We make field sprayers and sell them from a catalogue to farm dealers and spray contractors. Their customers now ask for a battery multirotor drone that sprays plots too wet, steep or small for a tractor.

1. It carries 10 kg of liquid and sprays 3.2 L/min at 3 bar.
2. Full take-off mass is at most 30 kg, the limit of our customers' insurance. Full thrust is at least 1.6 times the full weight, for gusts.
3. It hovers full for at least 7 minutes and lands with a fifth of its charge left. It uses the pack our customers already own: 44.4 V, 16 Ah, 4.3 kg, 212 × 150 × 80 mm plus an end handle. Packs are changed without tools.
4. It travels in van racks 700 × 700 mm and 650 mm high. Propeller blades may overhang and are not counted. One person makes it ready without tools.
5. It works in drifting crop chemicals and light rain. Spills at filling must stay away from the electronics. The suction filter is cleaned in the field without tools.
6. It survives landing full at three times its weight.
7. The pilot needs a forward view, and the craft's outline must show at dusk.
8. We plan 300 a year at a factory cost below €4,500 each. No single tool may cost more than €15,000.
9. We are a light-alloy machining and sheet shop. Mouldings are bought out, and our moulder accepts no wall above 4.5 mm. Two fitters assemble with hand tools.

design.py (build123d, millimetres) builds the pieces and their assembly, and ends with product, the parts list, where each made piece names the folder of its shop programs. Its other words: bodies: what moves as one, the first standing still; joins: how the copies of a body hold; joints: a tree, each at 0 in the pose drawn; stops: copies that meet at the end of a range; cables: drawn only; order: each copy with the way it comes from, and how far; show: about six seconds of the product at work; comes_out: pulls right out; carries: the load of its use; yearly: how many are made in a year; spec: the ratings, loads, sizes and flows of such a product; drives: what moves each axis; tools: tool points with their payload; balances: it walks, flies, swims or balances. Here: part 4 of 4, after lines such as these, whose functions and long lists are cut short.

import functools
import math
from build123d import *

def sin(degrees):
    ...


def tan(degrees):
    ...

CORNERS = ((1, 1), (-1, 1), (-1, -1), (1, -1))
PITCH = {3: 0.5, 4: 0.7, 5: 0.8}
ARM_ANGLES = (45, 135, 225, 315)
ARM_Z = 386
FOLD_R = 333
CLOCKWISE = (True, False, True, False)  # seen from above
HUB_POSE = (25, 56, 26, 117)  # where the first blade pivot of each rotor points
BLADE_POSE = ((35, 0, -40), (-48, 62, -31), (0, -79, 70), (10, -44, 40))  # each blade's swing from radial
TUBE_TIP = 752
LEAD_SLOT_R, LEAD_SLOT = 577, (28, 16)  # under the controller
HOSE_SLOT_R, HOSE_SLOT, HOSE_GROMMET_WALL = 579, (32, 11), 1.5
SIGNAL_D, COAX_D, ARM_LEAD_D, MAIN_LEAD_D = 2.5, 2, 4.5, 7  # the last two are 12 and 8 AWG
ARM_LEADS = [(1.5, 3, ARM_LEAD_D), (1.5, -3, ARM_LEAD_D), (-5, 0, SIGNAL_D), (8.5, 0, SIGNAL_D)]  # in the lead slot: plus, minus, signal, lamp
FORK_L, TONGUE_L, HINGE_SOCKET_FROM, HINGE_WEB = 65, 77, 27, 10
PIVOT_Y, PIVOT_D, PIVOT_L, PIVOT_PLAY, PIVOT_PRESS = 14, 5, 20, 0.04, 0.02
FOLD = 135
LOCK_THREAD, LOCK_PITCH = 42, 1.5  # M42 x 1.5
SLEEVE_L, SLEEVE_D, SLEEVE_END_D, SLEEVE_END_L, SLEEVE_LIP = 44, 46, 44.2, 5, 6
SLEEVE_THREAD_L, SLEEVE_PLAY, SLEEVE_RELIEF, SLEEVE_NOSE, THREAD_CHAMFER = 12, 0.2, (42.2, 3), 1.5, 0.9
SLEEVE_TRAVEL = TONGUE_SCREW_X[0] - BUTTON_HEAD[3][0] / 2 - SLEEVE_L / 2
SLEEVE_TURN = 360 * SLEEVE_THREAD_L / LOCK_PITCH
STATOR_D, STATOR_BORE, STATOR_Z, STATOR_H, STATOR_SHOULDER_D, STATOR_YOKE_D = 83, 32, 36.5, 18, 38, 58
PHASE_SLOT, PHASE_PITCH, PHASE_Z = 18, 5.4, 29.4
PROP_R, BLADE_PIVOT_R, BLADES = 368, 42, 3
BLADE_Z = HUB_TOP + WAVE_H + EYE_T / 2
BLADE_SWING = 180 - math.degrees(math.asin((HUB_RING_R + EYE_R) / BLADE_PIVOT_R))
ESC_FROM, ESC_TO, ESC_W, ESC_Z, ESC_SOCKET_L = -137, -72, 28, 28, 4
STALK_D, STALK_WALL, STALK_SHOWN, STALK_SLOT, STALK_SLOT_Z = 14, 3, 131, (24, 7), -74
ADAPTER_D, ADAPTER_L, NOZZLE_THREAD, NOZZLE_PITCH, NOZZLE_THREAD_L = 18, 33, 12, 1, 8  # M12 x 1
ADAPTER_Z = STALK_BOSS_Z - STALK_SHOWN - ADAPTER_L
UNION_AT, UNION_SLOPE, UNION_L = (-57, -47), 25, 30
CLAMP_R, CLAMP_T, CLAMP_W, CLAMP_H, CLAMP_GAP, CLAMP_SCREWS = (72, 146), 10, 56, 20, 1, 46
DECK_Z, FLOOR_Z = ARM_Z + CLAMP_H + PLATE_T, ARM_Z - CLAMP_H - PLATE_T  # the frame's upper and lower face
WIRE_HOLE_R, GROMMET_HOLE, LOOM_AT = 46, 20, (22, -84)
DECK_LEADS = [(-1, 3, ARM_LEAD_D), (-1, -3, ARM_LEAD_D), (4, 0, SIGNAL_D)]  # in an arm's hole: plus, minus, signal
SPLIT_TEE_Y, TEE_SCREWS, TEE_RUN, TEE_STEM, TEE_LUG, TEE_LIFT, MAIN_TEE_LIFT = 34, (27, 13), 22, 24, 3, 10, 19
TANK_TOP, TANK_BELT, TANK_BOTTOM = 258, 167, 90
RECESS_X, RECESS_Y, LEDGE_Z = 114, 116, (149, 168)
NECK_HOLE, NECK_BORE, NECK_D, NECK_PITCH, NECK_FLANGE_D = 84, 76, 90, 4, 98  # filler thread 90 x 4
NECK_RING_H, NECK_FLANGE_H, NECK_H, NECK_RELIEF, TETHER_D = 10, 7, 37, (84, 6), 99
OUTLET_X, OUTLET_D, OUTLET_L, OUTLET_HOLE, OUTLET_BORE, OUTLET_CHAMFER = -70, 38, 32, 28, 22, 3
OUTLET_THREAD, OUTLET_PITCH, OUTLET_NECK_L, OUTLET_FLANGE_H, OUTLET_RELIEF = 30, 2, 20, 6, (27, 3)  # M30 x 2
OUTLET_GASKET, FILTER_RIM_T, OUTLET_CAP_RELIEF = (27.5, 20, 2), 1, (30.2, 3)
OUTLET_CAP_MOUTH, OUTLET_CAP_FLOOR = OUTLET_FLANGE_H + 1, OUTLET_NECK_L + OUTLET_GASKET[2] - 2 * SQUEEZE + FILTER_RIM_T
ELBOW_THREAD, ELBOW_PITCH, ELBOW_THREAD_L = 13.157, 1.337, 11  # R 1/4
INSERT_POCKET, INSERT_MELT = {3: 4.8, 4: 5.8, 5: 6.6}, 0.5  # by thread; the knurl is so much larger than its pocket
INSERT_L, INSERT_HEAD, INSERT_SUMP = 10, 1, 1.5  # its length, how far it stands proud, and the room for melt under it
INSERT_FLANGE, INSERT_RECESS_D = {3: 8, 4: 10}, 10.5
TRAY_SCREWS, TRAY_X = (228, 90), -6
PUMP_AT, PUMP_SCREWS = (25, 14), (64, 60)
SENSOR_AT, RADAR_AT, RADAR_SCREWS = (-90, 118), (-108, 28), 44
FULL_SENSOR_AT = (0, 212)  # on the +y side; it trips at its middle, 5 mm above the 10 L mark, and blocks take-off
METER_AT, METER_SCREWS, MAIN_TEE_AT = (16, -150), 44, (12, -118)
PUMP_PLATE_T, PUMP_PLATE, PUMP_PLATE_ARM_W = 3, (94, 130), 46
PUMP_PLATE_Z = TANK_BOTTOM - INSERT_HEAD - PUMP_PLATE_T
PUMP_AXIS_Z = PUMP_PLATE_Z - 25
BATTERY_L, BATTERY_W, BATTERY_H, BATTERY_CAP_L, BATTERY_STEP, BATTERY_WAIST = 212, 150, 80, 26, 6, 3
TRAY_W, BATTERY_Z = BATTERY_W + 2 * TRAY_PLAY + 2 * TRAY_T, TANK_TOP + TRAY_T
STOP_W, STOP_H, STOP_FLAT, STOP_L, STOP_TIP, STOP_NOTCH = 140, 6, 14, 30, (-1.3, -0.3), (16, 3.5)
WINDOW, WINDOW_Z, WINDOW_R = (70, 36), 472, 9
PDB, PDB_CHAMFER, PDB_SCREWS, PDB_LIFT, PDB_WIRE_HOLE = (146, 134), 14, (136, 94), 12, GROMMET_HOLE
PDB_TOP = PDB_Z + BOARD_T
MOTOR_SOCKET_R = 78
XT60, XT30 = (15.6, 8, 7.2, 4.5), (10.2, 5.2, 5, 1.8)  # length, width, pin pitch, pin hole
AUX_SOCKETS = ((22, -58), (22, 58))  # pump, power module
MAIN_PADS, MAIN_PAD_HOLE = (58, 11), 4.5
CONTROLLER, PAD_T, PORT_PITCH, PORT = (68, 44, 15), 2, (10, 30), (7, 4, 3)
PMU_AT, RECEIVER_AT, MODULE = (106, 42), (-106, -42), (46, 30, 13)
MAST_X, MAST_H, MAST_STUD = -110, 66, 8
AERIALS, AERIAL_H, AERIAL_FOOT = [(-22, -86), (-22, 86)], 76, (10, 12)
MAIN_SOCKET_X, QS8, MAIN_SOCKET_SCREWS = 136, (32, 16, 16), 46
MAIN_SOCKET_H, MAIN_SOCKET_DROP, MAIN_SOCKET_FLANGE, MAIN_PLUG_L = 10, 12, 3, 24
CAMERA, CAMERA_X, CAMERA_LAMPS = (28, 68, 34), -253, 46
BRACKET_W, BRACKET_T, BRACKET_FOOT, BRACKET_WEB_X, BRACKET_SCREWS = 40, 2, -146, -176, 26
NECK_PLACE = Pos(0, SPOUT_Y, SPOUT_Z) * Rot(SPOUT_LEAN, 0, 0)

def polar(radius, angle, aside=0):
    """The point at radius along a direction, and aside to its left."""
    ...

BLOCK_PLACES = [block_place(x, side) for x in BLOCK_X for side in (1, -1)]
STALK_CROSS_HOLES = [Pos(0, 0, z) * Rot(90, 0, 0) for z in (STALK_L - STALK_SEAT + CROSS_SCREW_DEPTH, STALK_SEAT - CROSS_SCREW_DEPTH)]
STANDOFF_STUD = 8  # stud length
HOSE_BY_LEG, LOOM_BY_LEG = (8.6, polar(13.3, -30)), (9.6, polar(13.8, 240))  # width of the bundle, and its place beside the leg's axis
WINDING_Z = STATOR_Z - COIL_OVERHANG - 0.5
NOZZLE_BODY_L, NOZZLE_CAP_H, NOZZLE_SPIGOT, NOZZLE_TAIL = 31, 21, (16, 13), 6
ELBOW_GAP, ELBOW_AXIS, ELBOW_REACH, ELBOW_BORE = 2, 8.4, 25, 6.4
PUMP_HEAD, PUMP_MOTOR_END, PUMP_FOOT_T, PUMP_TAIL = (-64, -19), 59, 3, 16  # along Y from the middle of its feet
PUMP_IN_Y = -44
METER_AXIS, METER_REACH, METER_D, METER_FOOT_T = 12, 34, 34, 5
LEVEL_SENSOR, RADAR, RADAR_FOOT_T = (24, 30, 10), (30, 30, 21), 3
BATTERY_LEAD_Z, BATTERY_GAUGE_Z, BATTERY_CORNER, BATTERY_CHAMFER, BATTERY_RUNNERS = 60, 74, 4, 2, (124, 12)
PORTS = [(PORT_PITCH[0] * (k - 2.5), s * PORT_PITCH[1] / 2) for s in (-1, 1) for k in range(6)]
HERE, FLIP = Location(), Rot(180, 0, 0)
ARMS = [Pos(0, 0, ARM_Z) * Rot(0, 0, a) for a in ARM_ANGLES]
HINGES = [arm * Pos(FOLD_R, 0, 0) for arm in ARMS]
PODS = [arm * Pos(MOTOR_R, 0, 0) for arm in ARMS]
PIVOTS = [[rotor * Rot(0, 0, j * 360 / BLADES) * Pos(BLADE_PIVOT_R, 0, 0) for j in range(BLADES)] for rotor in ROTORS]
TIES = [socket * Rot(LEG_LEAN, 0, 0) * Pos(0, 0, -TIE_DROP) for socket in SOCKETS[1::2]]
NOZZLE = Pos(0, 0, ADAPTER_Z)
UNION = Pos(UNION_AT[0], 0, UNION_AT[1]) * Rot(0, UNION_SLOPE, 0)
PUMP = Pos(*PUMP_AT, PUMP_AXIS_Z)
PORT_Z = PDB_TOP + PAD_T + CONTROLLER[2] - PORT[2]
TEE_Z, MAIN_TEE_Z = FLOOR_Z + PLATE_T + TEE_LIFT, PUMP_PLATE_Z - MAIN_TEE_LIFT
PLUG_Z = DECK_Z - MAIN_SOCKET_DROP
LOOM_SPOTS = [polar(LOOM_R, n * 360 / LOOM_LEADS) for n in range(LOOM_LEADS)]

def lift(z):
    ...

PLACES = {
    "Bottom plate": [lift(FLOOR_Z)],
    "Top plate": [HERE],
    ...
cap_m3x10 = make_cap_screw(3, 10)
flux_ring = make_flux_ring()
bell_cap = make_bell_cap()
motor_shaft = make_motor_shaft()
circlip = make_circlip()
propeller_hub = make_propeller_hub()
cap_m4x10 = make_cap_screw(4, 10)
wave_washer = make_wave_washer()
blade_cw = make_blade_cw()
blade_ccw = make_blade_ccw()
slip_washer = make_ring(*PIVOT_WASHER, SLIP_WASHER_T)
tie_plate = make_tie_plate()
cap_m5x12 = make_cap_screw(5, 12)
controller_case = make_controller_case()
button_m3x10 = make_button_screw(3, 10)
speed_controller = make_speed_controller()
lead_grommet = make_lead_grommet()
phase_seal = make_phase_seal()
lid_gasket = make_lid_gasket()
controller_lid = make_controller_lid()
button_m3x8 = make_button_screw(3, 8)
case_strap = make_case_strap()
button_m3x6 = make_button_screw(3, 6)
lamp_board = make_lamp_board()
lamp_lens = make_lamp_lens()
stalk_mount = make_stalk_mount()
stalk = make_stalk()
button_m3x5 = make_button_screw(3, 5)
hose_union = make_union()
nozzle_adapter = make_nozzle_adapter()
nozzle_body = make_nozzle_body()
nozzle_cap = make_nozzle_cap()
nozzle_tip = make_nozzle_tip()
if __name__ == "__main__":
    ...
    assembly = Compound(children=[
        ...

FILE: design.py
        *[place * flux_ring for place in PLACES["Flux ring"]],  # Flux ring
        *[place * bell_cap for place in PLACES["Bell cap"]],  # Bell cap
        *[place * motor_shaft for place in PLACES["Motor shaft"]],  # Motor shaft
        *[place * circlip for place in PLACES["Circlip"]],  # Circlip
        *[place * propeller_hub for place in PLACES["Propeller hub"]],  # Propeller hub
        *[place * cap_m4x10 for place in PLACES["Hub screw"]],  # Hub screw
        *[place * wave_washer for place in PLACES["Wave washer"]],  # Wave washer
        *[place * blade_cw for place in PLACES["Blade CW"]],  # Blade CW
        *[place * blade_ccw for place in PLACES["Blade CCW"]],  # Blade CCW
        *[place * slip_washer for place in PLACES["Slip washer"]],  # Slip washer
        *[place * tie_plate for place in PLACES["Tie plate"]],  # Tie plate
        *[place * cap_m5x12 for place in PLACES["Blade screw"]],  # Blade screw
        *[place * controller_case for place in PLACES["Controller case"]],  # Controller case
        *[place * button_m3x10 for place in PLACES["Case screw"]],  # Case screw
        *[place * speed_controller for place in PLACES["Speed controller"]],  # Speed controller
        *[place * lead_grommet for place in PLACES["Lead grommet"]],  # Lead grommet
        *[place * phase_seal for place in PLACES["Phase seal"]],  # Phase seal
        *[place * lid_gasket for place in PLACES["Lid gasket"]],  # Lid gasket
        *[place * controller_lid for place in PLACES["Controller lid"]],  # Controller lid
        *[place * button_m3x10 for place in PLACES["Lid screw"]],  # Lid screw
        *[place * case_strap for place in PLACES["Case strap"]],  # Case strap
        *[place * button_m3x6 for place in PLACES["Strap screw"]],  # Strap screw
        *[place * lamp_board for place in PLACES["Lamp board"]],  # Lamp board
        *[place * lamp_lens for place in PLACES["Lamp lens"]],  # Lamp lens
        *[place * stalk_mount for place in PLACES["Stalk mount"]],  # Stalk mount
        *[place * cap_m3x10 for place in PLACES["Stalk screw"]],  # Stalk screw
        *[place * stalk for place in PLACES["Stalk"]],  # Stalk
        *[place * button_m3x8 for place in PLACES["Stalk top screw"]],  # Stalk top screw
        *[place * button_m3x5 for place in PLACES["Stalk foot screw"]],  # Stalk foot screw
        *[place * hose_union for place in PLACES["Hose union"]],  # Hose union
        *[place * nozzle_adapter for place in PLACES["Nozzle adapter"]],  # Nozzle adapter
        *[place * nozzle_body for place in PLACES["Nozzle body"]],  # Nozzle body
        *[place * nozzle_cap for place in PLACES["Nozzle cap"]],  # Nozzle cap
        *[place * nozzle_tip for place in PLACES["Nozzle tip"]],  # Nozzle tip
    ])


# ---------------------------------------------------------------- the product


def copies(name, share=None):
    """The copies of a piece: all of them, or those of one of the four arms or legs."""
    count = len(PLACES[name])
    numbers = range(count) if share is None else range(share * count // 4, (share + 1) * count // 4)
    return [f"{name}-{n + 1}" for n in numbers]


def several(names, share):
    return [copy for name in names for copy in copies(name, share)]


def blade(k, j):
    return f"Blade {'CW' if CLOCKWISE[k] else 'CCW'}-{k // 2 * BLADES + j + 1}"


def xyz(point, digits=2):
    return [round(v, digits) + 0.0 for v in Vector(point)]


def point(place, *local):
    return (place * Pos(*local)).position


def way(place, local):
    return xyz(point(place, *local) - place.position, 5)


def joined(name, to, how):
    """Each copy of a piece with the copy of the other that it sits on."""
    ours, theirs = copies(name), copies(to)
    return [[copy, theirs[n * len(theirs) // len(ours)], how] for n, copy in enumerate(ours)]


def put(name, share=None, local=(0, 0, 1), travel=40, together=()):
    """Steps that bring a piece's copies in along one of their own axes; those that come the same way share a step."""
    steps = {}
    for copy in copies(name, share):
        steps.setdefault(tuple(way(PLACES[name][int(copy.rsplit("-", 1)[1]) - 1], local)), []).append(copy)
    return [{"put": group + several(together, share), "from": list(direction), "travel": travel} for direction, group in steps.items()]


def group(name, steps, direction, travel):
    return [{"group": name, "steps": steps}, {"put": ["@" + name], "from": list(direction), "travel": travel}]


def made(material, finish, **more):
    return {"material": material, "finish": finish, **more}


def bought(name, finish, material, grams, **more):
    return {"bought": name, "finish": finish, "material": material, "grams": grams, **more}


def thread(male, d, pitch, start, end):
    return {"male": male, "d": d, "pitch": pitch, "from": xyz(start), "to": xyz(end)}


def tapped_at(size, place, depth):
    """A female thread from a place's origin down its z."""
    return thread(False, size, PITCH[size], place.position, point(place, 0, 0, -depth))


ABOVE, BELOW, OUTWARD = (0, 0, 1), (0, 0, -1), (1, 0, 0)
ANODISED, ALLOY, STRONG_ALLOY, SHEET_ALLOY = "black anodised", "aluminium 6061-T6", "aluminium 7075-T6", "aluminium 5052-H32"
BLACK, WHITE, ORANGE, YELLOW = "black plastic", "white plastic", "#f0561e", "#f2c500 plastic"
EPDM, RUBBER, TANK_WHITE = "rubber EPDM", "black rubber", "#eeece2 plastic"

MADE = {
    "Bottom plate": made(STRONG_ALLOY, ANODISED),
    "Top plate": made(STRONG_ALLOY, ANODISED),
    "Arm clamp": made(ALLOY, ANODISED),
    "Clamp cap": made(ALLOY, ANODISED),
    "Canopy": made("ABS", WHITE),
    "Canopy block": made("ABS", WHITE),
    "Window seal": made("foam", "black foam"),
    "Distribution board": made("FR4", "green plastic"),
    "Camera bracket": made(SHEET_ALLOY, ANODISED),
    "Leg socket": made(ALLOY, ANODISED),
    "Leg": made(ALLOY, ANODISED),
    "Skid": made(ALLOY, ANODISED),
    "Skid sleeve": made("foam", "black foam"),
    "T-clamp A": made("PA6-GF30", BLACK),
    "T-clamp B": made("PA6-GF30", BLACK),
    "Tank clamp A": made("PA12", BLACK),
    "Tank clamp B": made("PA12", BLACK),
    "Tank": made("HDPE", TANK_WHITE),
    "Filler neck": made("HDPE", TANK_WHITE, threads=[thread(True, NECK_D, NECK_PITCH, (0, 0, NECK_H), (0, 0, NECK_RING_H + NECK_FLANGE_H + NECK_RELIEF[1]))]),
    "Outlet": made("HDPE", TANK_WHITE, threads=[thread(True, OUTLET_THREAD, OUTLET_PITCH, (0, 0, OUTLET_NECK_L), (0, 0, OUTLET_FLANGE_H + OUTLET_RELIEF[1]))]),
    "Outlet cap": made("acetal (POM)", TANK_WHITE, threads=[thread(False, OUTLET_THREAD, OUTLET_PITCH, (0, 0, OUTLET_CAP_MOUTH), (0, 0, OUTLET_CAP_FLOOR - OUTLET_CAP_RELIEF[1]))]),
    "Pump plate": made(STRONG_ALLOY, ANODISED),
    "Battery tray": made(SHEET_ALLOY, "#eeece2 paint"),
    "Battery stop": made("PA12", TANK_WHITE),
    "Inner tube": made(STRONG_ALLOY, ANODISED),
    "Hinge fork": made(STRONG_ALLOY, ANODISED, threads=[thread(True, LOCK_THREAD, LOCK_PITCH, (SLEEVE_THREAD_L - SLEEVE_L / 2, 0, 0), (-SLEEVE_L / 2, 0, 0))]),
    "Hinge tongue": made(STRONG_ALLOY, ANODISED),
    "Lock sleeve": made(ALLOY, ANODISED, threads=[thread(False, LOCK_THREAD, LOCK_PITCH, (0, 0, 0), (0, 0, SLEEVE_THREAD_L))]),
    "Outer tube": made(STRONG_ALLOY, ANODISED),
    "Motor mount": made("aluminium 6063-T6", ANODISED),
    "Motor base": made(ALLOY, ANODISED),
    "Bearing spacer": made(ALLOY, "aluminium"),
    "Flux ring": made("mild steel S235", "black paint"),
    "Bell cap": made(ALLOY, ANODISED),
    "Motor shaft": made("stainless steel 420", "stainless steel"),
    "Propeller hub": made(STRONG_ALLOY, ANODISED),
    "Tie plate": made(STRONG_ALLOY, ANODISED),
    "Controller case": made(ALLOY, ANODISED),
    "Lead grommet": made(EPDM, RUBBER),
    "Phase seal": made(EPDM, RUBBER),
    "Lid gasket": made(EPDM, RUBBER),
    "Controller lid": made(ALLOY, ANODISED),
    "Case strap": made(SHEET_ALLOY, ANODISED),
    "Lamp board": made("FR4", WHITE),
    "Lamp lens": made("PC", "clear"),
    "Stalk mount": made(ALLOY, ANODISED),
    "Stalk": made(STRONG_ALLOY, ORANGE + " paint", threads=[tapped_at(3, hole * lift(STALK_D / 2), STALK_WALL) for hole in STALK_CROSS_HOLES]),
    "Nozzle adapter": made(ALLOY, ANODISED),
}

# All screws and nuts are stainless, A4-80, the dark ones blackened.
# Screws that end in a tapped hole are set with medium threadlocker, and the outlet's elbow with PTFE tape; neither is drawn
BRIGHT_SCREWS = {
    "ISO7380 M3x4": ["Fork screw", "Tongue screw"], "ISO7380 M3x5": ["Stalk foot screw", "Clocking screw"], "ISO7380 M3x6": ["Strap screw"], "ISO7380 M3x8": ["Stalk top screw"],
    "ISO7380 M3x10": ["Radar screw"], "ISO7380 M4x8": ["Blanking screw"], "ISO7380 M4x12": ["Tray screw", "Pump screw"], "ISO7380 M4x16": ["Sensor screw"], "ISO4762 M3x16": ["Pinch screw"],
    "ISO4762 M4x8": ["Deck screw"], "ISO4762 M4x20": ["Cap screw"], "ISO4762 M5x16": ["Tank bolt"],
}
BLACK_SCREWS = {
    "ISO4762 M3x6": ["Board screw", "Locating screw"], "ISO4762 M3x8": ["Canopy screw", "Camera screw", "Meter screw"], "ISO4762 M3x10": ["Stalk screw", "Main socket screw", "Bracket screw"],
    "ISO4762 M3x14": ["T-clamp screw"], "ISO4762 M3x16": ["Tank pinch screw"], "ISO4762 M3x20": ["Split tee screw"], "ISO4762 M3x25": ["Main tee screw"], "ISO4762 M3x35": ["Skid screw"],
    "ISO4762 M4x10": ["Hub screw", "Clamp screw"], "ISO4762 M4x12": ["Motor screw"], "ISO4762 M4x40": ["Leg screw"], "ISO4762 M5x12": ["Blade screw"], "ISO7380 M3x10": ["Case screw", "Lid screw"],
    "ISO7380 M5x12": ["Socket screw"], "ISO10511 M3": ["T-clamp nut", "Skid nut", "Tank pinch nut", "Split tee nut", "Deck nut"], "ISO10511 M4": ["Mast nut", "Pump nut"],
}
STATOR = "wound stator 8318 for a brushless outrunner motor, 36 slots, 100 rpm/V, 44.4 V, 2500 W"
PUMP_UNIT = "brushless diaphragm pump with motor and controller, 44.4 V 60 W, 5 L/min, 3.5 bar, IP67, hose tails with clamp nuts"
NOZZLE_UNIT = "anti-drip nozzle M12 x 1 with a swivel push-in collet for 6 mm hose, 10 bar, check valve, round bayonet cap and turnable flat-fan tip 110-02, 0.8 L/min at 3 bar"
CAMERA_UNIT = "pilot's camera with two LED lamps, 12 V 6 W"
FILLER_UNIT = "vented tank cap 90 x 4 with EPDM gasket"

BOUGHT = {
    **{name: {"bought": size, "finish": "stainless steel"} for size, names in BRIGHT_SCREWS.items() for name in names},
    **{name: {"bought": size, "finish": "blackened stainless steel"} for size, names in BLACK_SCREWS.items() for name in names},
    "Block insert": {"bought": "INSERT M3x6"},
    "Pump stud": {"bought": "STUD M4x12", "finish": "stainless steel"},  # the hardened A286 grade for hard sheet, pressed in after anodising
    "Sleeve ring": {"bought": "ORING 38x1.5"},
    "Main bearing outer ring": {"bought": "BEARING 6001"},
    "Main bearing inner ring": {"bought": "BEARING 6001"},
    "Top bearing outer ring": {"bought": "BEARING 6802"},
    "Top bearing inner ring": {"bought": "BEARING 6802"},
    "Grommet": bought("rubber grommet for a 20 mm hole, 20 x 15, 2 mm panel", "black rubber", "rubber", 2, flexible=True),
    "Arm lead seal": bought("split sealing grommet for a 20 mm hole, 2 mm panel, leads 2 x 4.5 and 2.5 mm", RUBBER, EPDM, 3, flexible=True),
    "Loom seal": bought("split sealing grommet for a 20 mm hole, 2 mm panel, leads 6 x 2.5 mm", RUBBER, EPDM, 3, flexible=True),
    "Hose grommet": bought("oval rubber grommet for a 32 x 11 mm slot, 1.5 mm wall", RUBBER, EPDM, 1, flexible=True),
    "Bay seal": bought("self-adhesive lip seal strip 10 x 2 mm, cellular EPDM, 1.5 m", RUBBER, EPDM, 15, flexible=True),
    **{name: bought("flanged cable bush with rounded mouths for an 18 mm hole, 16 bore, 10 long", BLACK, "nylon", 0.9, flexible=True) for name in ("Fork liner", "Tongue liner")},
    "Riser grommet": bought("oval rubber grommet for a 34 x 16 mm slot, 2 mm panel", "black rubber", "rubber", 3, flexible=True),
    "Standoff": bought("male-female hexagon standoff M3 x 12 + 8, 5.5 across flats, brass", "brass", "brass", 2.7, threads=[thread(True, 3, PITCH[3], (0, 0, -0.75), (0, 0, -STANDOFF_STUD)), tapped_at(3, lift(PDB_LIFT), 6)]),
    "Skid plug": bought("tube end plug or cap, plug for tube dia. 20 x 1-2", BLACK, "polyethylene", 1.5, flexible=True),
    "Hinge pin": bought("hardened dowel pin 5 m6 x 20, stainless, ISO 8734", "ground steel", "hardened stainless steel", 3.1),
    "Circlip": bought("shaft circlip DIN 471 12 x 1, groove 11.5 x 1.1, stainless", "stainless steel", "stainless spring steel", 0.5),
    "Wave washer": bought("crest-to-crest wave spring 15 x 10.6 for a 10 mm shaft, 3 turns, 40 N at 1.5 mm, free height 4.3 mm", "bright steel", "stainless spring steel", 0.4, flexible=True),
    "Slip washer": bought("ptfe washer 10.5 x 18 x 1", WHITE, "ptfe", 0.4),
    **{f"Blade {hand}": bought(f"folding propeller blade {hand}, 29 x 12 inch, carbon fibre over a foam core, solid eye 7.5 thick with a 10.2 bore, at most 57 g, to be proved at 3 kN", BLACK, "carbon fibre", 57)
       for hand in ("CW", "CCW")},
    "Warning band": bought("self-adhesive vinyl tape, 128 mm wide", "#e6e03a plastic", "PVC", 4, flexible=True),
    "Stator": bought(STATOR, "dark grey steel", "electrical steel", 310),
    "Stator winding": bought(STATOR, "copper", "copper", 170),
    "Magnet ring": bought("rotor magnet ring for a brushless outrunner motor 8318, 40 poles, N45SH", "nickel", "NdFeB", 100),
    "Speed controller": bought("brushless motor speed controller, potted, 44.4 V 80 A, with a 5 V lamp output; bullet sockets for supply and phases, keyed sockets for signal and lamp", "#14321e plastic", "FR4", 60),
    "Motor socket": bought("XT60 board socket, 60 A", YELLOW, "PA6", 4),
    "Motor plug": bought("XT60 lead plug, 60 A", YELLOW, "PA6", 4),
    "Auxiliary socket": bought("XT30 board socket, 15 A", YELLOW, "PA6", 1),
    "Auxiliary plug": bought("XT30 lead plug, 15 A", YELLOW, "PA6", 1),
    "Main socket": bought("panel socket of QS8 size with 4 signal pins and a sealing flange, 110 A, 300 A peak", BLACK, "PA6", 25),
    "Main plug": bought("anti-spark battery plug of QS8 size with 4 signal pins, 110 A, 300 A peak", BLACK, "PA6", 25),
    "Signal plug": bought("keyed signal plug, 4 pins", WHITE, "PA6", 0.3),
    "Flight controller": bought("flight controller with gyroscopes, accelerometers and barometer, 5 V 3 W, on a foam pad", "dark grey plastic", "aluminium", 90),
    "Power module": bought("power module, step-down converter 44.4 V to 12 V 3 A and 5 V 3 A", ANODISED, "aluminium", 40),
    "Receiver": bought("radio receiver and video link 2.4 GHz with two antenna sockets, 12 V 4 W", "dark grey plastic", "ABS", 35),
    "Satellite antenna": bought("satellite receiver with compass on an M4 post, 5 V 1 W", BLACK, "ABS", 45, threads=[thread(True, 4, PITCH[4], (0, 0, 0), (0, 0, -MAST_STUD))]),
    "Radio antenna": bought("sleeve dipole antenna 2.4 GHz, 2 dBi, on an M4 stud, with a coaxial lead and plug", BLACK, "ABS", 9, threads=[thread(True, 4, PITCH[4], (0, 0, 0), (0, 0, -MAST_STUD))]),
    "Camera": bought(CAMERA_UNIT, BLACK, "ABS", 60, threads=[tapped_at(3, Pos(CAMERA[0] / 2, s * BRACKET_SCREWS / 2, 0) * FLIP, 7) for s in (1, -1)]),
    "Camera lamp": bought(CAMERA_UNIT, "clear", "PC", 1),
    **{name: bought(f"heat-set insert M{d}, {INSERT_POCKET[d] + INSERT_MELT:.1f} x {INSERT_L}, knurled and grooved, brass", "brass", "brass", 1.2, threads=[tapped_at(d, lift(INSERT_HEAD), INSERT_L)])
       for name, d in (("Ledge insert", 5), ("Tank insert", 4))},
    **{name: bought(f"heat-set insert M{d}, {INSERT_POCKET[d] + INSERT_MELT:.1f} x {INSERT_L}, flange {INSERT_FLANGE[d]} x {INSERT_HEAD}, knurled and grooved, brass", "brass", "brass", grams,
                    threads=[tapped_at(d, lift(INSERT_HEAD), INSERT_L)]) for name, d, grams in (("Flanged insert", 4, 1.6), ("Radar insert", 3, 1.2))},
    # Screws over these washers are drawn to 0.8 N m (M4) and 0.3 N m (M3).
    **{name: bought("large washer ISO7093 M4, 12 x 1, stainless", "stainless steel", "stainless steel", 0.77) for name in ("Tray washer", "Pump washer")},
    "Radar washer": bought("large washer ISO7093 M3, 9 x 0.8, stainless", "stainless steel", "stainless steel", 0.35),
    **{name: bought("cable tie 3.6 x 140, nylon, 180 N", BLACK, "nylon", 0.7, flexible=True) for name in ("Hose tie", "Loom tie")},
    "Tether ring": bought("tether ring for a 90 mm tank cap", BLACK, "PP", 12),
    "Strainer": bought("filler basket strainer, 75 mm", WHITE, "PP", 15),
    "Filler cap": bought(FILLER_UNIT, BLACK, "PP", 60, threads=[thread(False, NECK_D, NECK_PITCH, (0, 0, NECK_RING_H + NECK_FLANGE_H + 1), (0, 0, NECK_H))]),
    "Filler gasket": bought(FILLER_UNIT, "black rubber", "rubber EPDM", 4),
    "Outlet filter": bought("flanged basket filter, 19 x 36 mm, 50 mesh", WHITE, "PP", 3),
    "Outlet gasket": bought("flat gasket 27.5 x 20 x 2, EPDM", RUBBER, EPDM, 0.7),
    "Outlet elbow": bought("swivel elbow hose barb fitting R1/4, hose 8 mm, brass", "brass", "brass", 35, threads=[thread(True, ELBOW_THREAD, ELBOW_PITCH, (0, 0, 0), (0, 0, -ELBOW_THREAD_L))]),
    "Hose union": bought("push-in union for 6 mm hose", BLACK, "PBT", 5),
    "Split tee": bought("push-in tee 6-8-6 with foot", BLACK, "PBT", 15),
    "Main tee": bought("push-in tee 8-12-8 with foot", BLACK, "PBT", 25),
    "Pump": bought(PUMP_UNIT, BLACK, "PA6", 290),
    "Pump rotor": bought(PUMP_UNIT, "steel", "steel", 100),
    "Flow meter": bought("turbine flow meter, 0.3 to 6 L/min, 5 V", BLACK, "acetal", 35),
    "Level sensor": bought("capacitive level sensor, 5 V", BLACK, "ABS", 12),
    "Height radar": bought("height radar 24 GHz, 5 V 1.5 W", BLACK, "ABS", 45),
    "Nozzle body": bought(NOZZLE_UNIT, BLACK, "acetal", 22, threads=[thread(True, NOZZLE_THREAD, NOZZLE_PITCH, (0, 0, 0), (0, 0, NOZZLE_THREAD_L))]),
    "Nozzle cap": bought(NOZZLE_UNIT, YELLOW, "acetal", 7),
    "Nozzle tip": bought(NOZZLE_UNIT, "#8c2a1e plastic", "acetal", 1.5),
    "Battery": bought("hard-cased smart lithium battery pack 12S, 44.4 V 16 Ah, with protection, 250 A fuse, thermistor and a CAN gauge for voltage, current and charge", ORANGE + " plastic", "ABS", 4300),
    "Battery strap": bought("webbing strap 20 mm with a cam buckle, 1,000 N", "black fabric", "nylon webbing", 25, flexible=True),
}

ON_ARM = ["Hinge tongue", "Tongue liner", "Tongue screw", "Outer tube", "Warning band", "Hose grommet", "Motor mount", "Clocking screw", "Pinch screw", "Motor base", "Motor screw",
          "Main bearing outer ring", "Bearing spacer", "Top bearing outer ring", "Stator", "Stator winding", "Controller case", "Case screw", "Lead grommet", "Phase seal", "Lid gasket", "Speed controller",
          "Controller lid", "Lid screw", "Case strap", "Strap screw", "Lamp board", "Lamp lens", "Stalk mount", "Stalk screw", "Stalk", "Stalk top screw", "Stalk foot screw", "Hose union",
          "Nozzle adapter", "Nozzle body", "Nozzle cap", "Nozzle tip"]
ON_ROTOR = ["Main bearing inner ring", "Top bearing inner ring", "Magnet ring", "Flux ring", "Bell cap", "Motor shaft", "Circlip", "Propeller hub", "Hub screw", "Wave washer", "Slip washer", "Tie plate", "Blade screw"]
FOUR = range(4)
ALL_BLADES = [(k, j) for k in FOUR for j in range(BLADES)]
STOW_HEADING, STOW_SWING, ROOM_SWING = -80, 95, 50  # stowed, the blades lie together on the arm's outer side


def blade_joint(k, j):
    return f"blade {k + 1}{'abc'[j]}"


def swung(k, swings):
    """Joint values that set a rotor's blades at these angles from radial."""
    return {blade_joint(k, j): swing - BLADE_POSE[k][j] for j, swing in swings.items()}


def stowed(k, heading=STOW_HEADING, turns=0):
    """Joint values that gather a rotor's blades and point them at a heading from their arm."""
    return {f"rotor {k + 1}": (ARM_ANGLES[k] + heading - HUB_POSE[k] + 180) % 360 - 180 + spin(k, turns), **swung(k, {0: 0, 1: -STOW_SWING, 2: STOW_SWING})}


def spin(k, turns):
    return 360 * turns * (-1 if CLOCKWISE[k] else 1)


def arm_joints(k):
    n = k + 1
    return [
        # Straight, the arm is held by the sleeve; folded, it swings freely.
        {"name": f"fold {n}", "type": "hinge", "on": "frame", "moves": f"arm {n}", "at": xyz(point(HINGES[k], 0, PIVOT_Y, 0), 3), "axis": ABOVE, "range": [0, FOLD],
         "after": {f"lock {n}.turn": SLEEVE_TURN, f"lock {n}.slide": SLEEVE_TRAVEL, **stowed(k), **stowed(n % 4, 0)}},
        # The sleeve is a union nut, captive on the folding half, where its O-ring holds it: its first 12 mm are eight turns on the fork's thread, and only then does it slide
        {"name": f"lock {n}", "type": "turn-slide", "on": f"arm {n}", "moves": f"sleeve {n}", "at": xyz(HINGES[k].position, 3), "axis": way(ARMS[k], OUTWARD), "range": [0, SLEEVE_TRAVEL],
         "holds_by": [f"Sleeve ring-{n}", f"Hinge tongue-{n}"]},
        {"name": f"rotor {n}", "type": "hinge", "on": f"arm {n}", "moves": f"rotor {n}", "at": xyz(point(PODS[k], 0, 0, STATOR_Z), 3), "axis": ABOVE},
        *[{"name": blade_joint(k, j), "type": "hinge", "on": f"rotor {n}", "moves": blade_joint(k, j), "at": xyz(point(PIVOTS[k][j], 0, 0, BLADE_Z), 3), "axis": ABOVE,
           "range": [round(s * BLADE_SWING - BLADE_POSE[k][j], 1) for s in (-1, 1)], "holds_by": [copies("Wave washer", k)[j], blade(k, j)],
           "after": swung(k, {(j + 1) % BLADES: ROOM_SWING, (j - 1) % BLADES: -ROOM_SWING})} for j in range(BLADES)],
    ]


def arm_steps(k):
    """The harness is drawn in from the arm's root, small plugs first, once the pod is home; it is plugged into the controller before the lid goes on."""
    n, out = k + 1, way(ARMS[k], OUTWARD)
    bell = [*put("Bell cap", k), *put("Motor shaft", k, travel=70), *put("Flux ring", k, BELOW, 50), *put("Magnet ring", k, BELOW, 50)]
    pod = [
        *put("Motor base", k), *put("Bearing spacer", k, BELOW), *put("Main bearing outer ring", k, BELOW, together=["Main bearing inner ring"]),
        *put("Top bearing outer ring", k, together=["Top bearing inner ring"]), *put("Stator", k, together=["Stator winding"]), *group(f"bell {n}", bell, ABOVE, 60),
        *put("Circlip", k, BELOW), *put("Motor mount", k, BELOW), *put("Motor screw", k), *put("Controller case", k, BELOW), *put("Case screw", k),
    ]
    return [
        *put("Inner tube", k), *group(f"fork {n}", [*put("Hinge fork", k), *put("Fork liner", k, travel=70)], out, 60), *put("Fork screw", k),
        *put("Hinge tongue", k, OUTWARD), *put("Hinge pin", k), *put("Tongue liner", k, travel=80), *put("Outer tube", k, OUTWARD, 60),
        *group(f"sleeve {n}", [*put("Lock sleeve", k), *put("Sleeve ring", k)], out, 460), *put("Tongue screw", k), {"put": copies("Warning band", k), "in_place": "wound"},
        *group(f"pod {n}", pod, out, 220), *put("Clocking screw", k), *put("Pinch screw", k), *put("Case strap", k, BELOW, 60), *put("Strap screw", k),
        *put("Hose grommet", k, BELOW), *put("Lead grommet", k), *put("Phase seal", k, (0, 1, 0)), *put("Lid gasket", k),
        *group(f"controller {n}", [*put("Controller lid", k), *put("Speed controller", k, BELOW)], ABOVE, 50), *put("Lid screw", k), *put("Lamp board", k), *put("Lamp lens", k),
        *put("Stalk mount", k), *put("Stalk screw", k), *put("Stalk", k, BELOW), *put("Nozzle adapter", k, BELOW), *put("Stalk top screw", k), *put("Stalk foot screw", k),
        *put("Nozzle body", k, BELOW, 50, together=["Nozzle cap", "Nozzle tip"]), *put("Hose union", k, BELOW),
    ]


def arm_fitting(k):
    """An arm is laid in its clamps, pinned and screwed down before the next one comes."""
    return [*group(f"arm {k + 1}", arm_steps(k), ABOVE, 60), *put("Locating screw", k), *put("Clamp cap", k, (0, 1, 0)), *put("Cap screw", k)]


def propeller_steps(k):
    """Built on the bench, where the hub's posts place springs, blades and washers."""
    blades = [{"put": [blade(k, j) for j in range(BLADES)], "from": list(ABOVE), "travel": 40}]
    stack = [*put("Propeller hub", k), *put("Wave washer", k), *blades, *put("Slip washer", k), *put("Tie plate", k), *put("Blade screw", k)]
    return [*group(f"propeller {k + 1}", stack, ABOVE, 40), *put("Hub screw", k)]


TANK_STEPS = [
    *put("Tank"), *put("Ledge insert", travel=110), *put("Tank insert"), *put("Flanged insert"), *put("Radar insert"), *put("Blanking screw"),
    *group("neck", [*put("Filler neck"), *put("Tether ring", local=BELOW)], way(NECK_PLACE, ABOVE), 40),
    *put("Outlet"), *group("suction", [*put("Outlet cap"), *put("Outlet elbow"), *put("Outlet filter", local=BELOW), *put("Outlet gasket", local=BELOW)], BELOW, 50),
    *group("plumbing", [*put("Pump plate"), *put("Pump stud", local=BELOW), *put("Flow meter"), *put("Meter screw"), *put("Main tee", travel=40), *put("Main tee screw")], BELOW, 80),
    *put("Pump washer"), *put("Pump screw", travel=60), *put("Pump", local=BELOW, travel=60, together=["Pump rotor"]), *put("Pump nut", travel=60),
    *put("Level sensor"), *put("Sensor screw"), *put("Height radar"), *put("Radar washer"), *put("Radar screw"),
    *put("Battery tray"), *put("Battery stop"), *put("Tray washer"), *put("Tray screw"), *put("Strainer", travel=70), *put("Filler cap", together=["Filler gasket"]),
]
DECK_STEPS = [
    *put("Top plate"), *put("Bay seal"), *put("Standoff"), *put("Main socket"), *put("Main socket screw"),
    *group("camera", [*put("Camera bracket"), *put("Camera", together=["Camera lamp"]), *put("Camera screw"), *put("Window seal", local=BELOW)], ABOVE, 90), *put("Bracket screw"), *put("Deck nut"),
    *put("Satellite antenna"), *put("Radio antenna"), *put("Mast nut"),
]
ORDER = [
    *put("Bottom plate"), *put("Grommet"), *put("Riser grommet"), *put("Leg socket", local=BELOW), *put("Socket screw"), *put("Split tee"), *put("Split tee screw"), *put("Split tee nut"),
    *put("Arm clamp", local=(0, -1, 0)), *put("Clamp screw"), *[step for k in FOUR for step in arm_fitting(k)],
    *group("deck", DECK_STEPS, ABOVE, 60), *put("Deck screw"), *put("Arm lead seal"), *put("Loom seal"), *put("Power module"), *put("Receiver"),
    *group("board", [*put("Distribution board"), *put("Motor socket"), *put("Auxiliary socket"), *put("Flight controller")], ABOVE, 90), *put("Board screw"),
    *put("Motor plug"), *put("Auxiliary plug"), *put("Signal plug"),
    *put("Leg", local=BELOW), *put("Leg screw", travel=45),
    *[{"put": [clamp], "from": way(PLACES["Leg"][k], BELOW), "travel": 200} for k, clamp in enumerate(["Tank clamp A-1", "Tank clamp B-1", "Tank clamp A-2", "Tank clamp B-2"])],
    *put("Tank pinch screw", travel=25), *put("Tank pinch nut", travel=15), *group("tank", TANK_STEPS, BELOW, 320),
    *[{"put": [bolt], "path": [[0, 0, 20], [sx * 18, 0, 0], [0, sy * 150, 0]]} for bolt, (sx, sy) in zip(copies("Tank bolt"), CORNERS)],
    {"put": ["Hose tie-1", "Loom tie-1"], "in_place": "tied"},
    *put("Skid", local=(0, -1, 0)), *put("T-clamp A"), *put("T-clamp B"), *put("Skid screw", travel=45), *put("Skid nut"), *put("T-clamp screw"), *put("T-clamp nut"),
    *put("Skid sleeve", travel=100), *put("Skid plug"),
    *[step for k in FOUR for step in propeller_steps(k)],
    *[step for k in FOUR for step in group(f"block {k + 1}", [*put("Canopy block", k), *put("Block insert", k)], way(BLOCK_PLACES[k], ABOVE), 20)], *put("Canopy screw"), *put("Canopy", travel=180),
    {"put": ["Battery-1"], "path": [[0, 0, STOP_H + 0.1], [2 * BATTERY_L, 0, 0]]}, {"put": ["Battery strap-1"], "in_place": "tied"}, *put("Main plug", local=BELOW),
]

def run(d, finish, *legs):
    """A lead or hose along straight lines whose corners are rounded; each leg is a body's name and its points."""
    corners = [(body, Vector(spot)) for body, *spots in legs for spot in spots]
    lines = [b - a for (_, a), (_, b) in zip(corners, corners[1:])]
    through = [(corners[0][0], corners[0][1], lines[0])]
    for (body, spot), before, after in zip(corners[1:], lines, lines[1:]):
        reach = BEND_RADIUS * d * tan(before.get_angle(after) / 2)
        through += [(body, spot - before.normalized() * reach, before), (body, spot + after.normalized() * reach, after)] if reach > 0.5 else [(body, spot, after)]
    through.append((corners[-1][0], corners[-1][1], lines[-1]))
    return {"d": d, "finish": finish, "through": [[body, xyz(spot, 1), xyz(heading.normalized(), 3)] for body, spot, heading in through]}


BEND_RADIUS = 3.2
RED_WIRE, BLACK_WIRE, HOSE = "red rubber", "black rubber", "#e8e4d4 plastic"
PLUG_TOP = PORT_Z + 2 * PORT[2]
LOOP_Z, CROSSING_Z = PLUG_TOP + 10, PLUG_TOP + 28
ARM_PORTS = (11, 6, 0, 5)


def port(number):
    """Up out of one of the flight controller's plugs."""
    return (*PORTS[number], PLUG_TOP), (*PORTS[number], LOOP_Z)


SLACK_FROM, SLACK_R, SLACK_SWING, SLACK_CRESTS = 88, 19.2, 9, 6


def with_slack(k, y, z, cable):
    """Lays a lead or hose in waves inside the inner tube; they pay out the 33 mm that folding draws through the hinge."""
    # Through the hinge the bundle lies in a braided sleeve, which pushes it back on unfolding; the sleeve is not drawn
    x, waves = SLACK_FROM, [((SLACK_FROM, y, z), 0)]
    sides = [0, *[SLACK_SWING * (-1) ** n for n in range(SLACK_CRESTS)], 0]
    for before, after in zip(sides, sides[1:]):
        slope = math.degrees(math.acos(1 - abs(after - before) / 2 / SLACK_R))
        reach = SLACK_R * sin(slope)
        waves += [((x + reach, y + (before + after) / 2, z), math.copysign(slope, after - before)), ((x + 2 * reach, y + after, z), 0)]
        x += 2 * reach
    hinge = [body for body, *_ in cable["through"]].count("frame") - 1
    cable["through"][hinge:hinge] = [["frame", xyz(point(ARMS[k], *spot), 1), xyz(polar(1, ARM_ANGLES[k] + slope), 3)] for spot, slope in waves]
    return cable


def beside_leg(tie, bundle):
    """Up the leg through one of the ties."""
    return [tuple(point(TIES[tie], *bundle[1], z)) for z in (-12, 24)]


def arm_cables(k):
    outer, (sx, sy) = f"arm {k + 1}", CORNERS[k]

    def along(*spots):
        return [point(ARMS[k], *spot) for spot in spots]

    def pod(*spots):
        return [point(PODS[k], *spot) for spot in spots]

    def hinge(y, z):
        return ("frame", *along((FOLD_R - HINGE_SOCKET_FROM, y, z))), (outer, *along((FOLD_R + HINGE_SOCKET_FROM, y, z)))

    def controller(lead, z):
        """From the tube's bore up through the lead grommet into a socket."""
        x, y, _ = ARM_LEADS[lead]
        return along((LEAD_SLOT_R + x, y, z), (LEAD_SLOT_R + x, y, ESC_Z - ESC_SOCKET_L))

    plug_top = PDB_TOP + 3 * XT60[1] - ARM_Z
    loop, bend_z = plug_top + 16, UNION_AT[1] + UNION_AT[0] * tan(UNION_SLOPE)
    union = [point(PODS[k] * UNION, s * UNION_L / 2, 0, 0) for s in (-1, 1)]
    return [
        *[with_slack(k, y, 2, run(d, colour, ("frame", *along((MOTOR_SOCKET_R, y, plug_top), (MOTOR_SOCKET_R, y, loop), (WIRE_HOLE_R + x, y, loop), (WIRE_HOLE_R + x, y, 2))), *hinge(y, 2),
                                  (outer, *controller(n, 2)))) for n, ((x, y, d), colour) in enumerate(zip(DECK_LEADS, (RED_WIRE, BLACK_WIRE)))],
        with_slack(k, 0, 6, run(SIGNAL_D, BLACK_WIRE, ("frame", *port(ARM_PORTS[k]), *along(*[(WIRE_HOLE_R + DECK_LEADS[2][0], 0, z) for z in (LOOP_Z - ARM_Z, 6)])), *hinge(0, 6), (outer, *controller(2, 6)))),
        run(SIGNAL_D, BLACK_WIRE, (outer, *controller(3, 0)[::-1], *along((TUBE_TIP, 0, 0)))),
        *[run(ARM_LEAD_D, BLACK_WIRE, (outer, *pod((ESC_TO + ESC_SOCKET_L, y, PHASE_Z), (-40, y, PHASE_Z), (-34, y, WINDING_Z)))) for y in (-PHASE_PITCH, 0, PHASE_PITCH)],
        with_slack(k, 0, -4.5, run(6, HOSE, ("frame", (sx * TEE_RUN, sy * SPLIT_TEE_Y, TEE_Z), (sx * SPLIT_TEE_Y, sy * SPLIT_TEE_Y, TEE_Z), *along((CLAMP_R[0] + 8, 0, -4.5))), *hinge(0, -4.5),
                                   (outer, *along((HOSE_SLOT_R - 27, 0, -4.5)), union[0]))),
        run(6, HOSE, (outer, union[1], *pod((0, 0, bend_z), (0, 0, ADAPTER_Z + NOZZLE_THREAD_L + NOZZLE_TAIL)))),
    ]


def loom(place, start, colour, *end):
    """One of the six leads that run down through the frame and past the tank's side."""
    dx, dy = LOOM_SPOTS[place]
    trunk = [(*LOOM_AT, start[-1][2]), (*LOOM_AT, 345), *beside_leg(1, LOOM_BY_LEG)[::-1], (67, -123, 245), (67, -123, 200), (69, -149, 175), (69, -149, 140), (70, -127, 120)]
    return run(SIGNAL_D, colour, ("frame", *start, *[(x + dx, y + dy, z) for x, y, z in trunk], *end))


def auxiliary(number, side):
    """Up out of one pole of an XT30 plug."""
    x, y = AUX_SOCKETS[number]
    return [(x + side * XT30[2] / 2, y, PDB_TOP + 3 * XT30[1] + rise) for rise in (0, 9)]


def to_pump(n):
    return (70, -127, 76 - 3 * n), (70, 40 + 4 * n, 76 - 3 * n), (PUMP_AT[0] + 22, 40 + 4 * n, PUMP_AXIS_Z + 8 - 3 * n)


def riser(side):
    """From under the frame through its slot into a split tee."""
    return (0, side * 92, 330), (0, side * 85, TEE_Z), (0, side * (SPLIT_TEE_Y + TEE_STEM), TEE_Z)


METER_Z = PUMP_PLATE_Z + PUMP_PLATE_T + METER_AXIS
ELBOW_Z = TANK_BOTTOM - OUTLET_L - ELBOW_GAP - ELBOW_AXIS
MODULE_Z = DECK_Z + MODULE[2] / 2
BATTERY_OUT = (TRAY_X + BATTERY_L / 2, BATTERY_Z + BATTERY_LEAD_Z)

# Rails
#   44.4 V, 90 A hovering with 10 L, 225 A peak: battery with its fuse, 8 AWG leads, QS8 plug (pulling it cuts every drive), distribution board.
#   44.4 V, 56 A peak, four times: XT60 socket, two 12 AWG leads through arm and hinge, 80 A speed controller, three 12 AWG phase leads (63 A peak), stator.
#   44.4 V, 2 A, fused at 10 A: XT30 socket, two leads down the loom, the pump's own controller.
#   44.4 V, 1 A, fused at 5 A: XT30 socket, power module, which gives the two low rails.
#   12 V, 3 A: power module, two leads to the receiver, and from there to the camera and its lamps.
#   5 V, 3 A: power module, flight controller, and from its ports the satellite receiver, flow meter, level sensors and radar.
#   5 V, 0.2 A, four times: each speed controller to its arm's lamp board.
# Signals: one four-core lead from a port of the flight controller to each speed controller, the pump, each sensor and the receiver.
# The battery's gauge reports voltage, current, charge and temperature over the main plug's signal pins; the flight controller warns and lands by it.
# The upper level sensor is wired through the lower one, whose four-core lead has a core to spare for its signal.
# Two coaxial leads join the receiver to its antennas.
# A signal lead is drawn as one cable, with its supply cores inside it
# The motors have no brakes or encoders; their controllers read the rotor's angle from the windings.
CABLES = [
    *[cable for k in FOUR for cable in arm_cables(k)],
    *[run(MAIN_LEAD_D, colour, ("frame", (BATTERY_OUT[0], s * QS8[2] / 2, BATTERY_OUT[1]), (MAIN_SOCKET_X, s * QS8[2] / 2, BATTERY_OUT[1]), (MAIN_SOCKET_X, s * QS8[2] / 2, PLUG_Z - MAIN_PLUG_L)))
      for s, colour in ((1, RED_WIRE), (-1, BLACK_WIRE))],
    *[run(MAIN_LEAD_D, colour, ("frame", *[(MAIN_SOCKET_X, s * QS8[2] / 2, z) for z in (DECK_Z + MAIN_SOCKET_H, LOOP_Z)], *[(MAIN_PADS[0], s * MAIN_PADS[1], z) for z in (LOOP_Z, PDB_TOP)]))
      for s, colour in ((1, RED_WIRE), (-1, BLACK_WIRE))],
    *[run(SIGNAL_D, colour, ("frame", *auxiliary(1, s), (60, PMU_AT[1] + 3 * s, LOOP_Z - 6), *[(PMU_AT[0] - 14, PMU_AT[1] + 3 * s, z) for z in (LOOP_Z - 6, DECK_Z + MODULE[2])]))
      for s, colour in ((1, RED_WIRE), (-1, BLACK_WIRE))],
    *[run(SIGNAL_D, colour, ("frame", *[(PMU_AT[0] + 10, PMU_AT[1] + 3 * s, z) for z in (DECK_Z + MODULE[2], CROSSING_Z)], *[(RECEIVER_AT[0] + 10, RECEIVER_AT[1] + 3 * s, z) for z in (CROSSING_Z, DECK_Z + MODULE[2])]))
      for s, colour in ((1, RED_WIRE), (-1, BLACK_WIRE))],
    run(SIGNAL_D, BLACK_WIRE, ("frame", *[(x, 0, BATTERY_Z + BATTERY_GAUGE_Z) for x in (BATTERY_OUT[0], MAIN_SOCKET_X)], (MAIN_SOCKET_X, 0, PLUG_Z - MAIN_PLUG_L))),
    run(SIGNAL_D, BLACK_WIRE, ("frame", port(9)[0], (*PORTS[9], CROSSING_Z + 6), *[(MAIN_SOCKET_X, 0, z) for z in (CROSSING_Z + 6, DECK_Z + MAIN_SOCKET_H)])),
    *[run(COAX_D, BLACK_WIRE, ("frame", (RECEIVER_AT[0] + 14, RECEIVER_AT[1] + math.copysign(MODULE[1] / 2, y), MODULE_Z), (RECEIVER_AT[0] + 14, y, MODULE_Z), (x - AERIAL_FOOT[0] / 2, y, MODULE_Z)))
      for x, y in AERIALS],
    run(SIGNAL_D, BLACK_WIRE, ("frame", *port(10), *[(PMU_AT[0], PMU_AT[1] - 10, z) for z in (LOOP_Z, DECK_Z + MODULE[2])])),
    run(SIGNAL_D, BLACK_WIRE, ("frame", *port(7), *[(*RECEIVER_AT, z) for z in (LOOP_Z, DECK_Z + MODULE[2])])),
    run(SIGNAL_D, BLACK_WIRE, ("frame", *port(8), *[(MAST_X + 15, 0, z) for z in (LOOP_Z, DECK_Z + MAST_H)])),
    run(SIGNAL_D, BLACK_WIRE, ("frame", (RECEIVER_AT[0] - MODULE[0] / 2, RECEIVER_AT[1], MODULE_Z), (-145, RECEIVER_AT[1], MODULE_Z), (-195, -26, WINDOW_Z), (CAMERA_X + CAMERA[0], -26, WINDOW_Z))),
    loom(0, auxiliary(0, 1), RED_WIRE, *to_pump(0)),
    loom(3, auxiliary(0, -1), BLACK_WIRE, *to_pump(1)),
    loom(1, port(4), BLACK_WIRE, *to_pump(2)),
    loom(2, port(3), BLACK_WIRE, (44, -128, 110), (METER_AT[0] + 12, METER_AT[1] + 12, METER_Z + 9)),
    loom(4, port(2), BLACK_WIRE, (68, -138, 74), (SENSOR_AT[0], -138, 74), (SENSOR_AT[0], -123, 90), (SENSOR_AT[0], -123, SENSOR_AT[1] - LEVEL_SENSOR[1] / 2)),
    loom(5, port(1), BLACK_WIRE, (72, -141, 71), (RADAR_AT[0], -141, 71), (RADAR_AT[0], RADAR_AT[1] - RADAR[1] / 2, 73)),
    run(SIGNAL_D, BLACK_WIRE, ("frame", *[(SENSOR_AT[0] - 6, -RECESS_Y - 7, z) for z in (SENSOR_AT[1] - LEVEL_SENSOR[1] / 2, 83)], (SENSOR_AT[0] - 6, -80, 83), (-44, -45, 83), (-44, 80, 83),
                               *[(FULL_SENSOR_AT[0], 150, z) for z in (83, 183)], *[(FULL_SENSOR_AT[0], RECESS_Y + 7, z) for z in (183, FULL_SENSOR_AT[1] - LEVEL_SENSOR[1] / 2)])),
    run(12, HOSE, ("frame", (OUTLET_X, -ELBOW_REACH, ELBOW_Z), (OUTLET_X, -60, ELBOW_Z), (OUTLET_X - 20, METER_AT[1], METER_Z), (METER_AT[0] - METER_REACH, METER_AT[1], METER_Z))),
    run(12, HOSE, ("frame", (METER_AT[0] + METER_REACH, METER_AT[1], METER_Z), (108, METER_AT[1], METER_Z), (108, PUMP_AT[1] + PUMP_IN_Y, PUMP_AXIS_Z), (PUMP_AT[0] + 26 + PUMP_TAIL, PUMP_AT[1] + PUMP_IN_Y, PUMP_AXIS_Z))),
    run(12, HOSE, ("frame", (MAIN_TEE_AT[0], PUMP_AT[1] + PUMP_HEAD[0] - PUMP_TAIL, MAIN_TEE_Z), (MAIN_TEE_AT[0], MAIN_TEE_AT[1] + TEE_STEM, MAIN_TEE_Z))),
    run(8, HOSE, ("frame", (MAIN_TEE_AT[0] + TEE_RUN, MAIN_TEE_AT[1], MAIN_TEE_Z), (62, MAIN_TEE_AT[1], MAIN_TEE_Z), (64, -174, 80), (63, -165, 190), *beside_leg(1, HOSE_BY_LEG), *riser(-1))),
    run(8, HOSE, ("frame", (MAIN_TEE_AT[0] - TEE_RUN, MAIN_TEE_AT[1], MAIN_TEE_Z), (-38, MAIN_TEE_AT[1], MAIN_TEE_Z), (-38, 110, MAIN_TEE_Z), (-64, 174, MAIN_TEE_Z), (-63, 165, 190),
                  *beside_leg(0, HOSE_BY_LEG), *riser(1))),
]

product = {
    "name": "Four-rotor crop sprayer",
    "yearly": 300,
    "pieces": {**{name: {"folder": name.lower().replace(" ", "_").replace("-", "_"), **piece} for name, piece in MADE.items()}, **BOUGHT},
    "bodies": {
        "frame": ["Bottom plate-1"],
        **{f"arm {k + 1}": several(ON_ARM, k) for k in FOUR},
        **{f"sleeve {k + 1}": several(["Lock sleeve", "Sleeve ring"], k) for k in FOUR},
        **{f"rotor {k + 1}": several(ON_ROTOR, k) for k in FOUR},
        **{blade_joint(k, j): [blade(k, j)] for k, j in ALL_BLADES},
        "pump rotor": ["Pump rotor-1"],
        "filler cap": ["Filler cap-1", "Filler gasket-1"],
    },
    "joins": [
        # Epoxy or retaining compound. The screws through the hinge's collars only pin the bond, and carry no preload.
        *joined("Hinge fork", "Inner tube", "glue"), *joined("Hinge tongue", "Outer tube", "glue"),
        *joined("Stator", "Motor base", "glue"), *joined("Magnet ring", "Flux ring", "glue"), *joined("Flux ring", "Bell cap", "glue"), *joined("Canopy block", "Canopy", "glue"),
        # Silicone or adhesive tape, which peels off for service
        *joined("Speed controller", "Controller lid", "glue"), *joined("Lamp board", "Outer tube", "glue"), *joined("Lamp lens", "Outer tube", "glue"), *joined("Warning band", "Outer tube", "glue"),
        *joined("Flight controller", "Distribution board", "glue"), *joined("Power module", "Top plate", "glue"), *joined("Receiver", "Top plate", "glue"), *joined("Bay seal", "Top plate", "glue"),
        *joined("Window seal", "Camera", "glue"),
        # Bearing seats are transition fits, k5 in H7 and K7, drawn all but size on size; shoulders and the circlip hold them
        *joined("Main bearing outer ring", "Motor base", "press"), *joined("Top bearing outer ring", "Motor base", "press"),
        *joined("Main bearing inner ring", "Motor shaft", "press"), *joined("Top bearing inner ring", "Motor shaft", "press"),
        *joined("Circlip", "Motor shaft", "snap"), *joined("Motor shaft", "Bell cap", "press"),
        *joined("Hinge pin", "Hinge fork", "press"), *joined("Fork liner", "Hinge fork", "press"), *joined("Tongue liner", "Hinge tongue", "press"),
        *joined("Motor socket", "Distribution board", "solder"), *joined("Auxiliary socket", "Distribution board", "solder"),
        # Plugs hold by their sprung contacts and pull out by hand
        *joined("Motor plug", "Motor socket", "press"), *joined("Auxiliary plug", "Auxiliary socket", "press"), *joined("Signal plug", "Flight controller", "press"), *joined("Main plug", "Main socket", "press"),
        *joined("Motor mount", "Outer tube", "clamp"), *joined("T-clamp A", "Leg", "clamp"), *joined("T-clamp B", "Leg", "clamp"),
        *[[f"Tank clamp {'AB'[k % 2]}-{k // 2 + 1}", f"Leg-{k + 1}", "clamp"] for k in FOUR],
        *joined("Skid sleeve", "Skid", "press"), *joined("Skid plug", "Skid", "press"), *joined("Arm lead seal", "Top plate", "press"), *joined("Loom seal", "Top plate", "press"),
        *joined("Nozzle cap", "Nozzle body", "press"),  # a quarter-turn bayonet of the bought nozzle
        *joined("Block insert", "Canopy block", "press"), *joined("Ledge insert", "Tank", "press"), *joined("Tank insert", "Tank", "press"),  # pressed in hot, so that the plastic flows into their knurls
        *joined("Flanged insert", "Tank", "press"), *joined("Radar insert", "Tank", "press"), *joined("Pump stud", "Pump plate", "press"),
        *joined("Filler neck", "Tank", "weld"), *joined("Outlet", "Tank", "weld"),
        ["Hose tie-1", "Leg-2", "tie"], ["Loom tie-1", "Leg-4", "tie"],
        *joined("Battery strap", "Battery", "tie"), *joined("Battery strap", "Battery tray", "tie"),  # drawn tight by its buckle
    ],
    "joints": [
        *[joint for k in FOUR for joint in arm_joints(k)],
        {"name": "pump", "type": "hinge", "on": "frame", "moves": "pump rotor", "at": xyz(PUMP.position), "axis": [0, 1, 0]},
        {"name": "filler cap", "type": "screw", "on": "frame", "moves": "filler cap", "at": xyz(NECK_PLACE.position), "axis": way(NECK_PLACE, ABOVE), "pitch": NECK_PITCH, "range": [0, 1800], "comes_out": True},
    ],
    "stops": [
        *[{"joint": f"fold {k + 1}", "at": angle, "between": [f"Hinge tongue-{k + 1}", f"Hinge fork-{k + 1}"]} for k in FOUR for angle in (0, FOLD)],
        *[{"joint": f"lock {k + 1}.slide", "at": 0, "between": [f"Lock sleeve-{k + 1}", f"Hinge tongue-{k + 1}"]} for k in FOUR],
        *[{"joint": f"lock {k + 1}.slide", "at": SLEEVE_TRAVEL, "between": [f"Lock sleeve-{k + 1}", copies("Tongue screw", k)[0]]} for k in FOUR],
        *[{"joint": blade_joint(k, j), "at": round(s * BLADE_SWING - BLADE_POSE[k][j], 1), "between": [blade(k, j), f"Propeller hub-{k + 1}"]} for k, j in ALL_BLADES for s in (-1, 1)],
    ],
    "drives": [
        *[{"joint": f"rotor {k + 1}", "by": [f"Stator-{k + 1}", f"Magnet ring-{k + 1}"], "rated": 3.5, "peak": 6, "speed": 22500} for k in FOUR],
        {"joint": "pump", "by": ["Pump-1", "Pump rotor-1"], "rated": 0.15, "peak": 0.3, "speed": 18000},
    ],
    "tools": [{"on": "Tank-1", "at": [0, 0, TANK_BELT], "payload_kg": 10}],
    "carries": [{"on": ["Tank-1"], "newtons": 130}],  # filled past its 10 L mark to the neck, the tank takes 13 L
    "balances": True,
    "cables": CABLES,
    "order": ORDER,
    "show": [
        {"move": {name: value for k in FOUR for name, value in {f"rotor {k + 1}": spin(k, 1), **swung(k, dict.fromkeys(range(BLADES), 0))}.items()}, "seconds": 1},
        {"light": True, "seconds": 0.3},
        {"move": {"pump": 1800, **{f"rotor {k + 1}": spin(k, 6) for k in FOUR}}, "seconds": 2.5, "steady": True},
        {"move": {name: value for k in FOUR for name, value in stowed(k, turns=7).items()}, "seconds": 1},
        {"move": {f"lock {k + 1}.{part}": value for k in FOUR for part, value in (("turn", SLEEVE_TURN), ("slide", SLEEVE_THREAD_L))}, "seconds": 0.7},
        {"move": {f"lock {k + 1}.slide": SLEEVE_TRAVEL for k in FOUR}, "seconds": 0.3},
        {"move": {f"fold {k + 1}": FOLD for k in FOUR}, "seconds": 1.6},
    ],
    "spec": {
        "grams": 17000,
        "volts": 44.4,
        "loads": [{"on": "Motor base-1", "newtons": 130, "way": ABOVE}],
        "flows": [  # one passage through hoses, flow meter, pump and tees, 3.2 L/min at 3 bar; only its two ends are listed
            {"of": "water", "bar": 0, "in": [OUTLET_X, 0, TANK_BELT], "out": [OUTLET_X, 2 - ELBOW_REACH, ELBOW_Z], "bore": 4},
            {"of": "water", "bar": 3.5, "in": xyz(point(PODS[0] * NOZZLE, 0, 0, NOZZLE_THREAD_L + NOZZLE_TAIL - 2)), "out": xyz(point(PODS[0] * NOZZLE, 0, 0, -NOZZLE_BODY_L - NOZZLE_SPIGOT[1] - 8)), "bore": 2},
        ],
    },
}
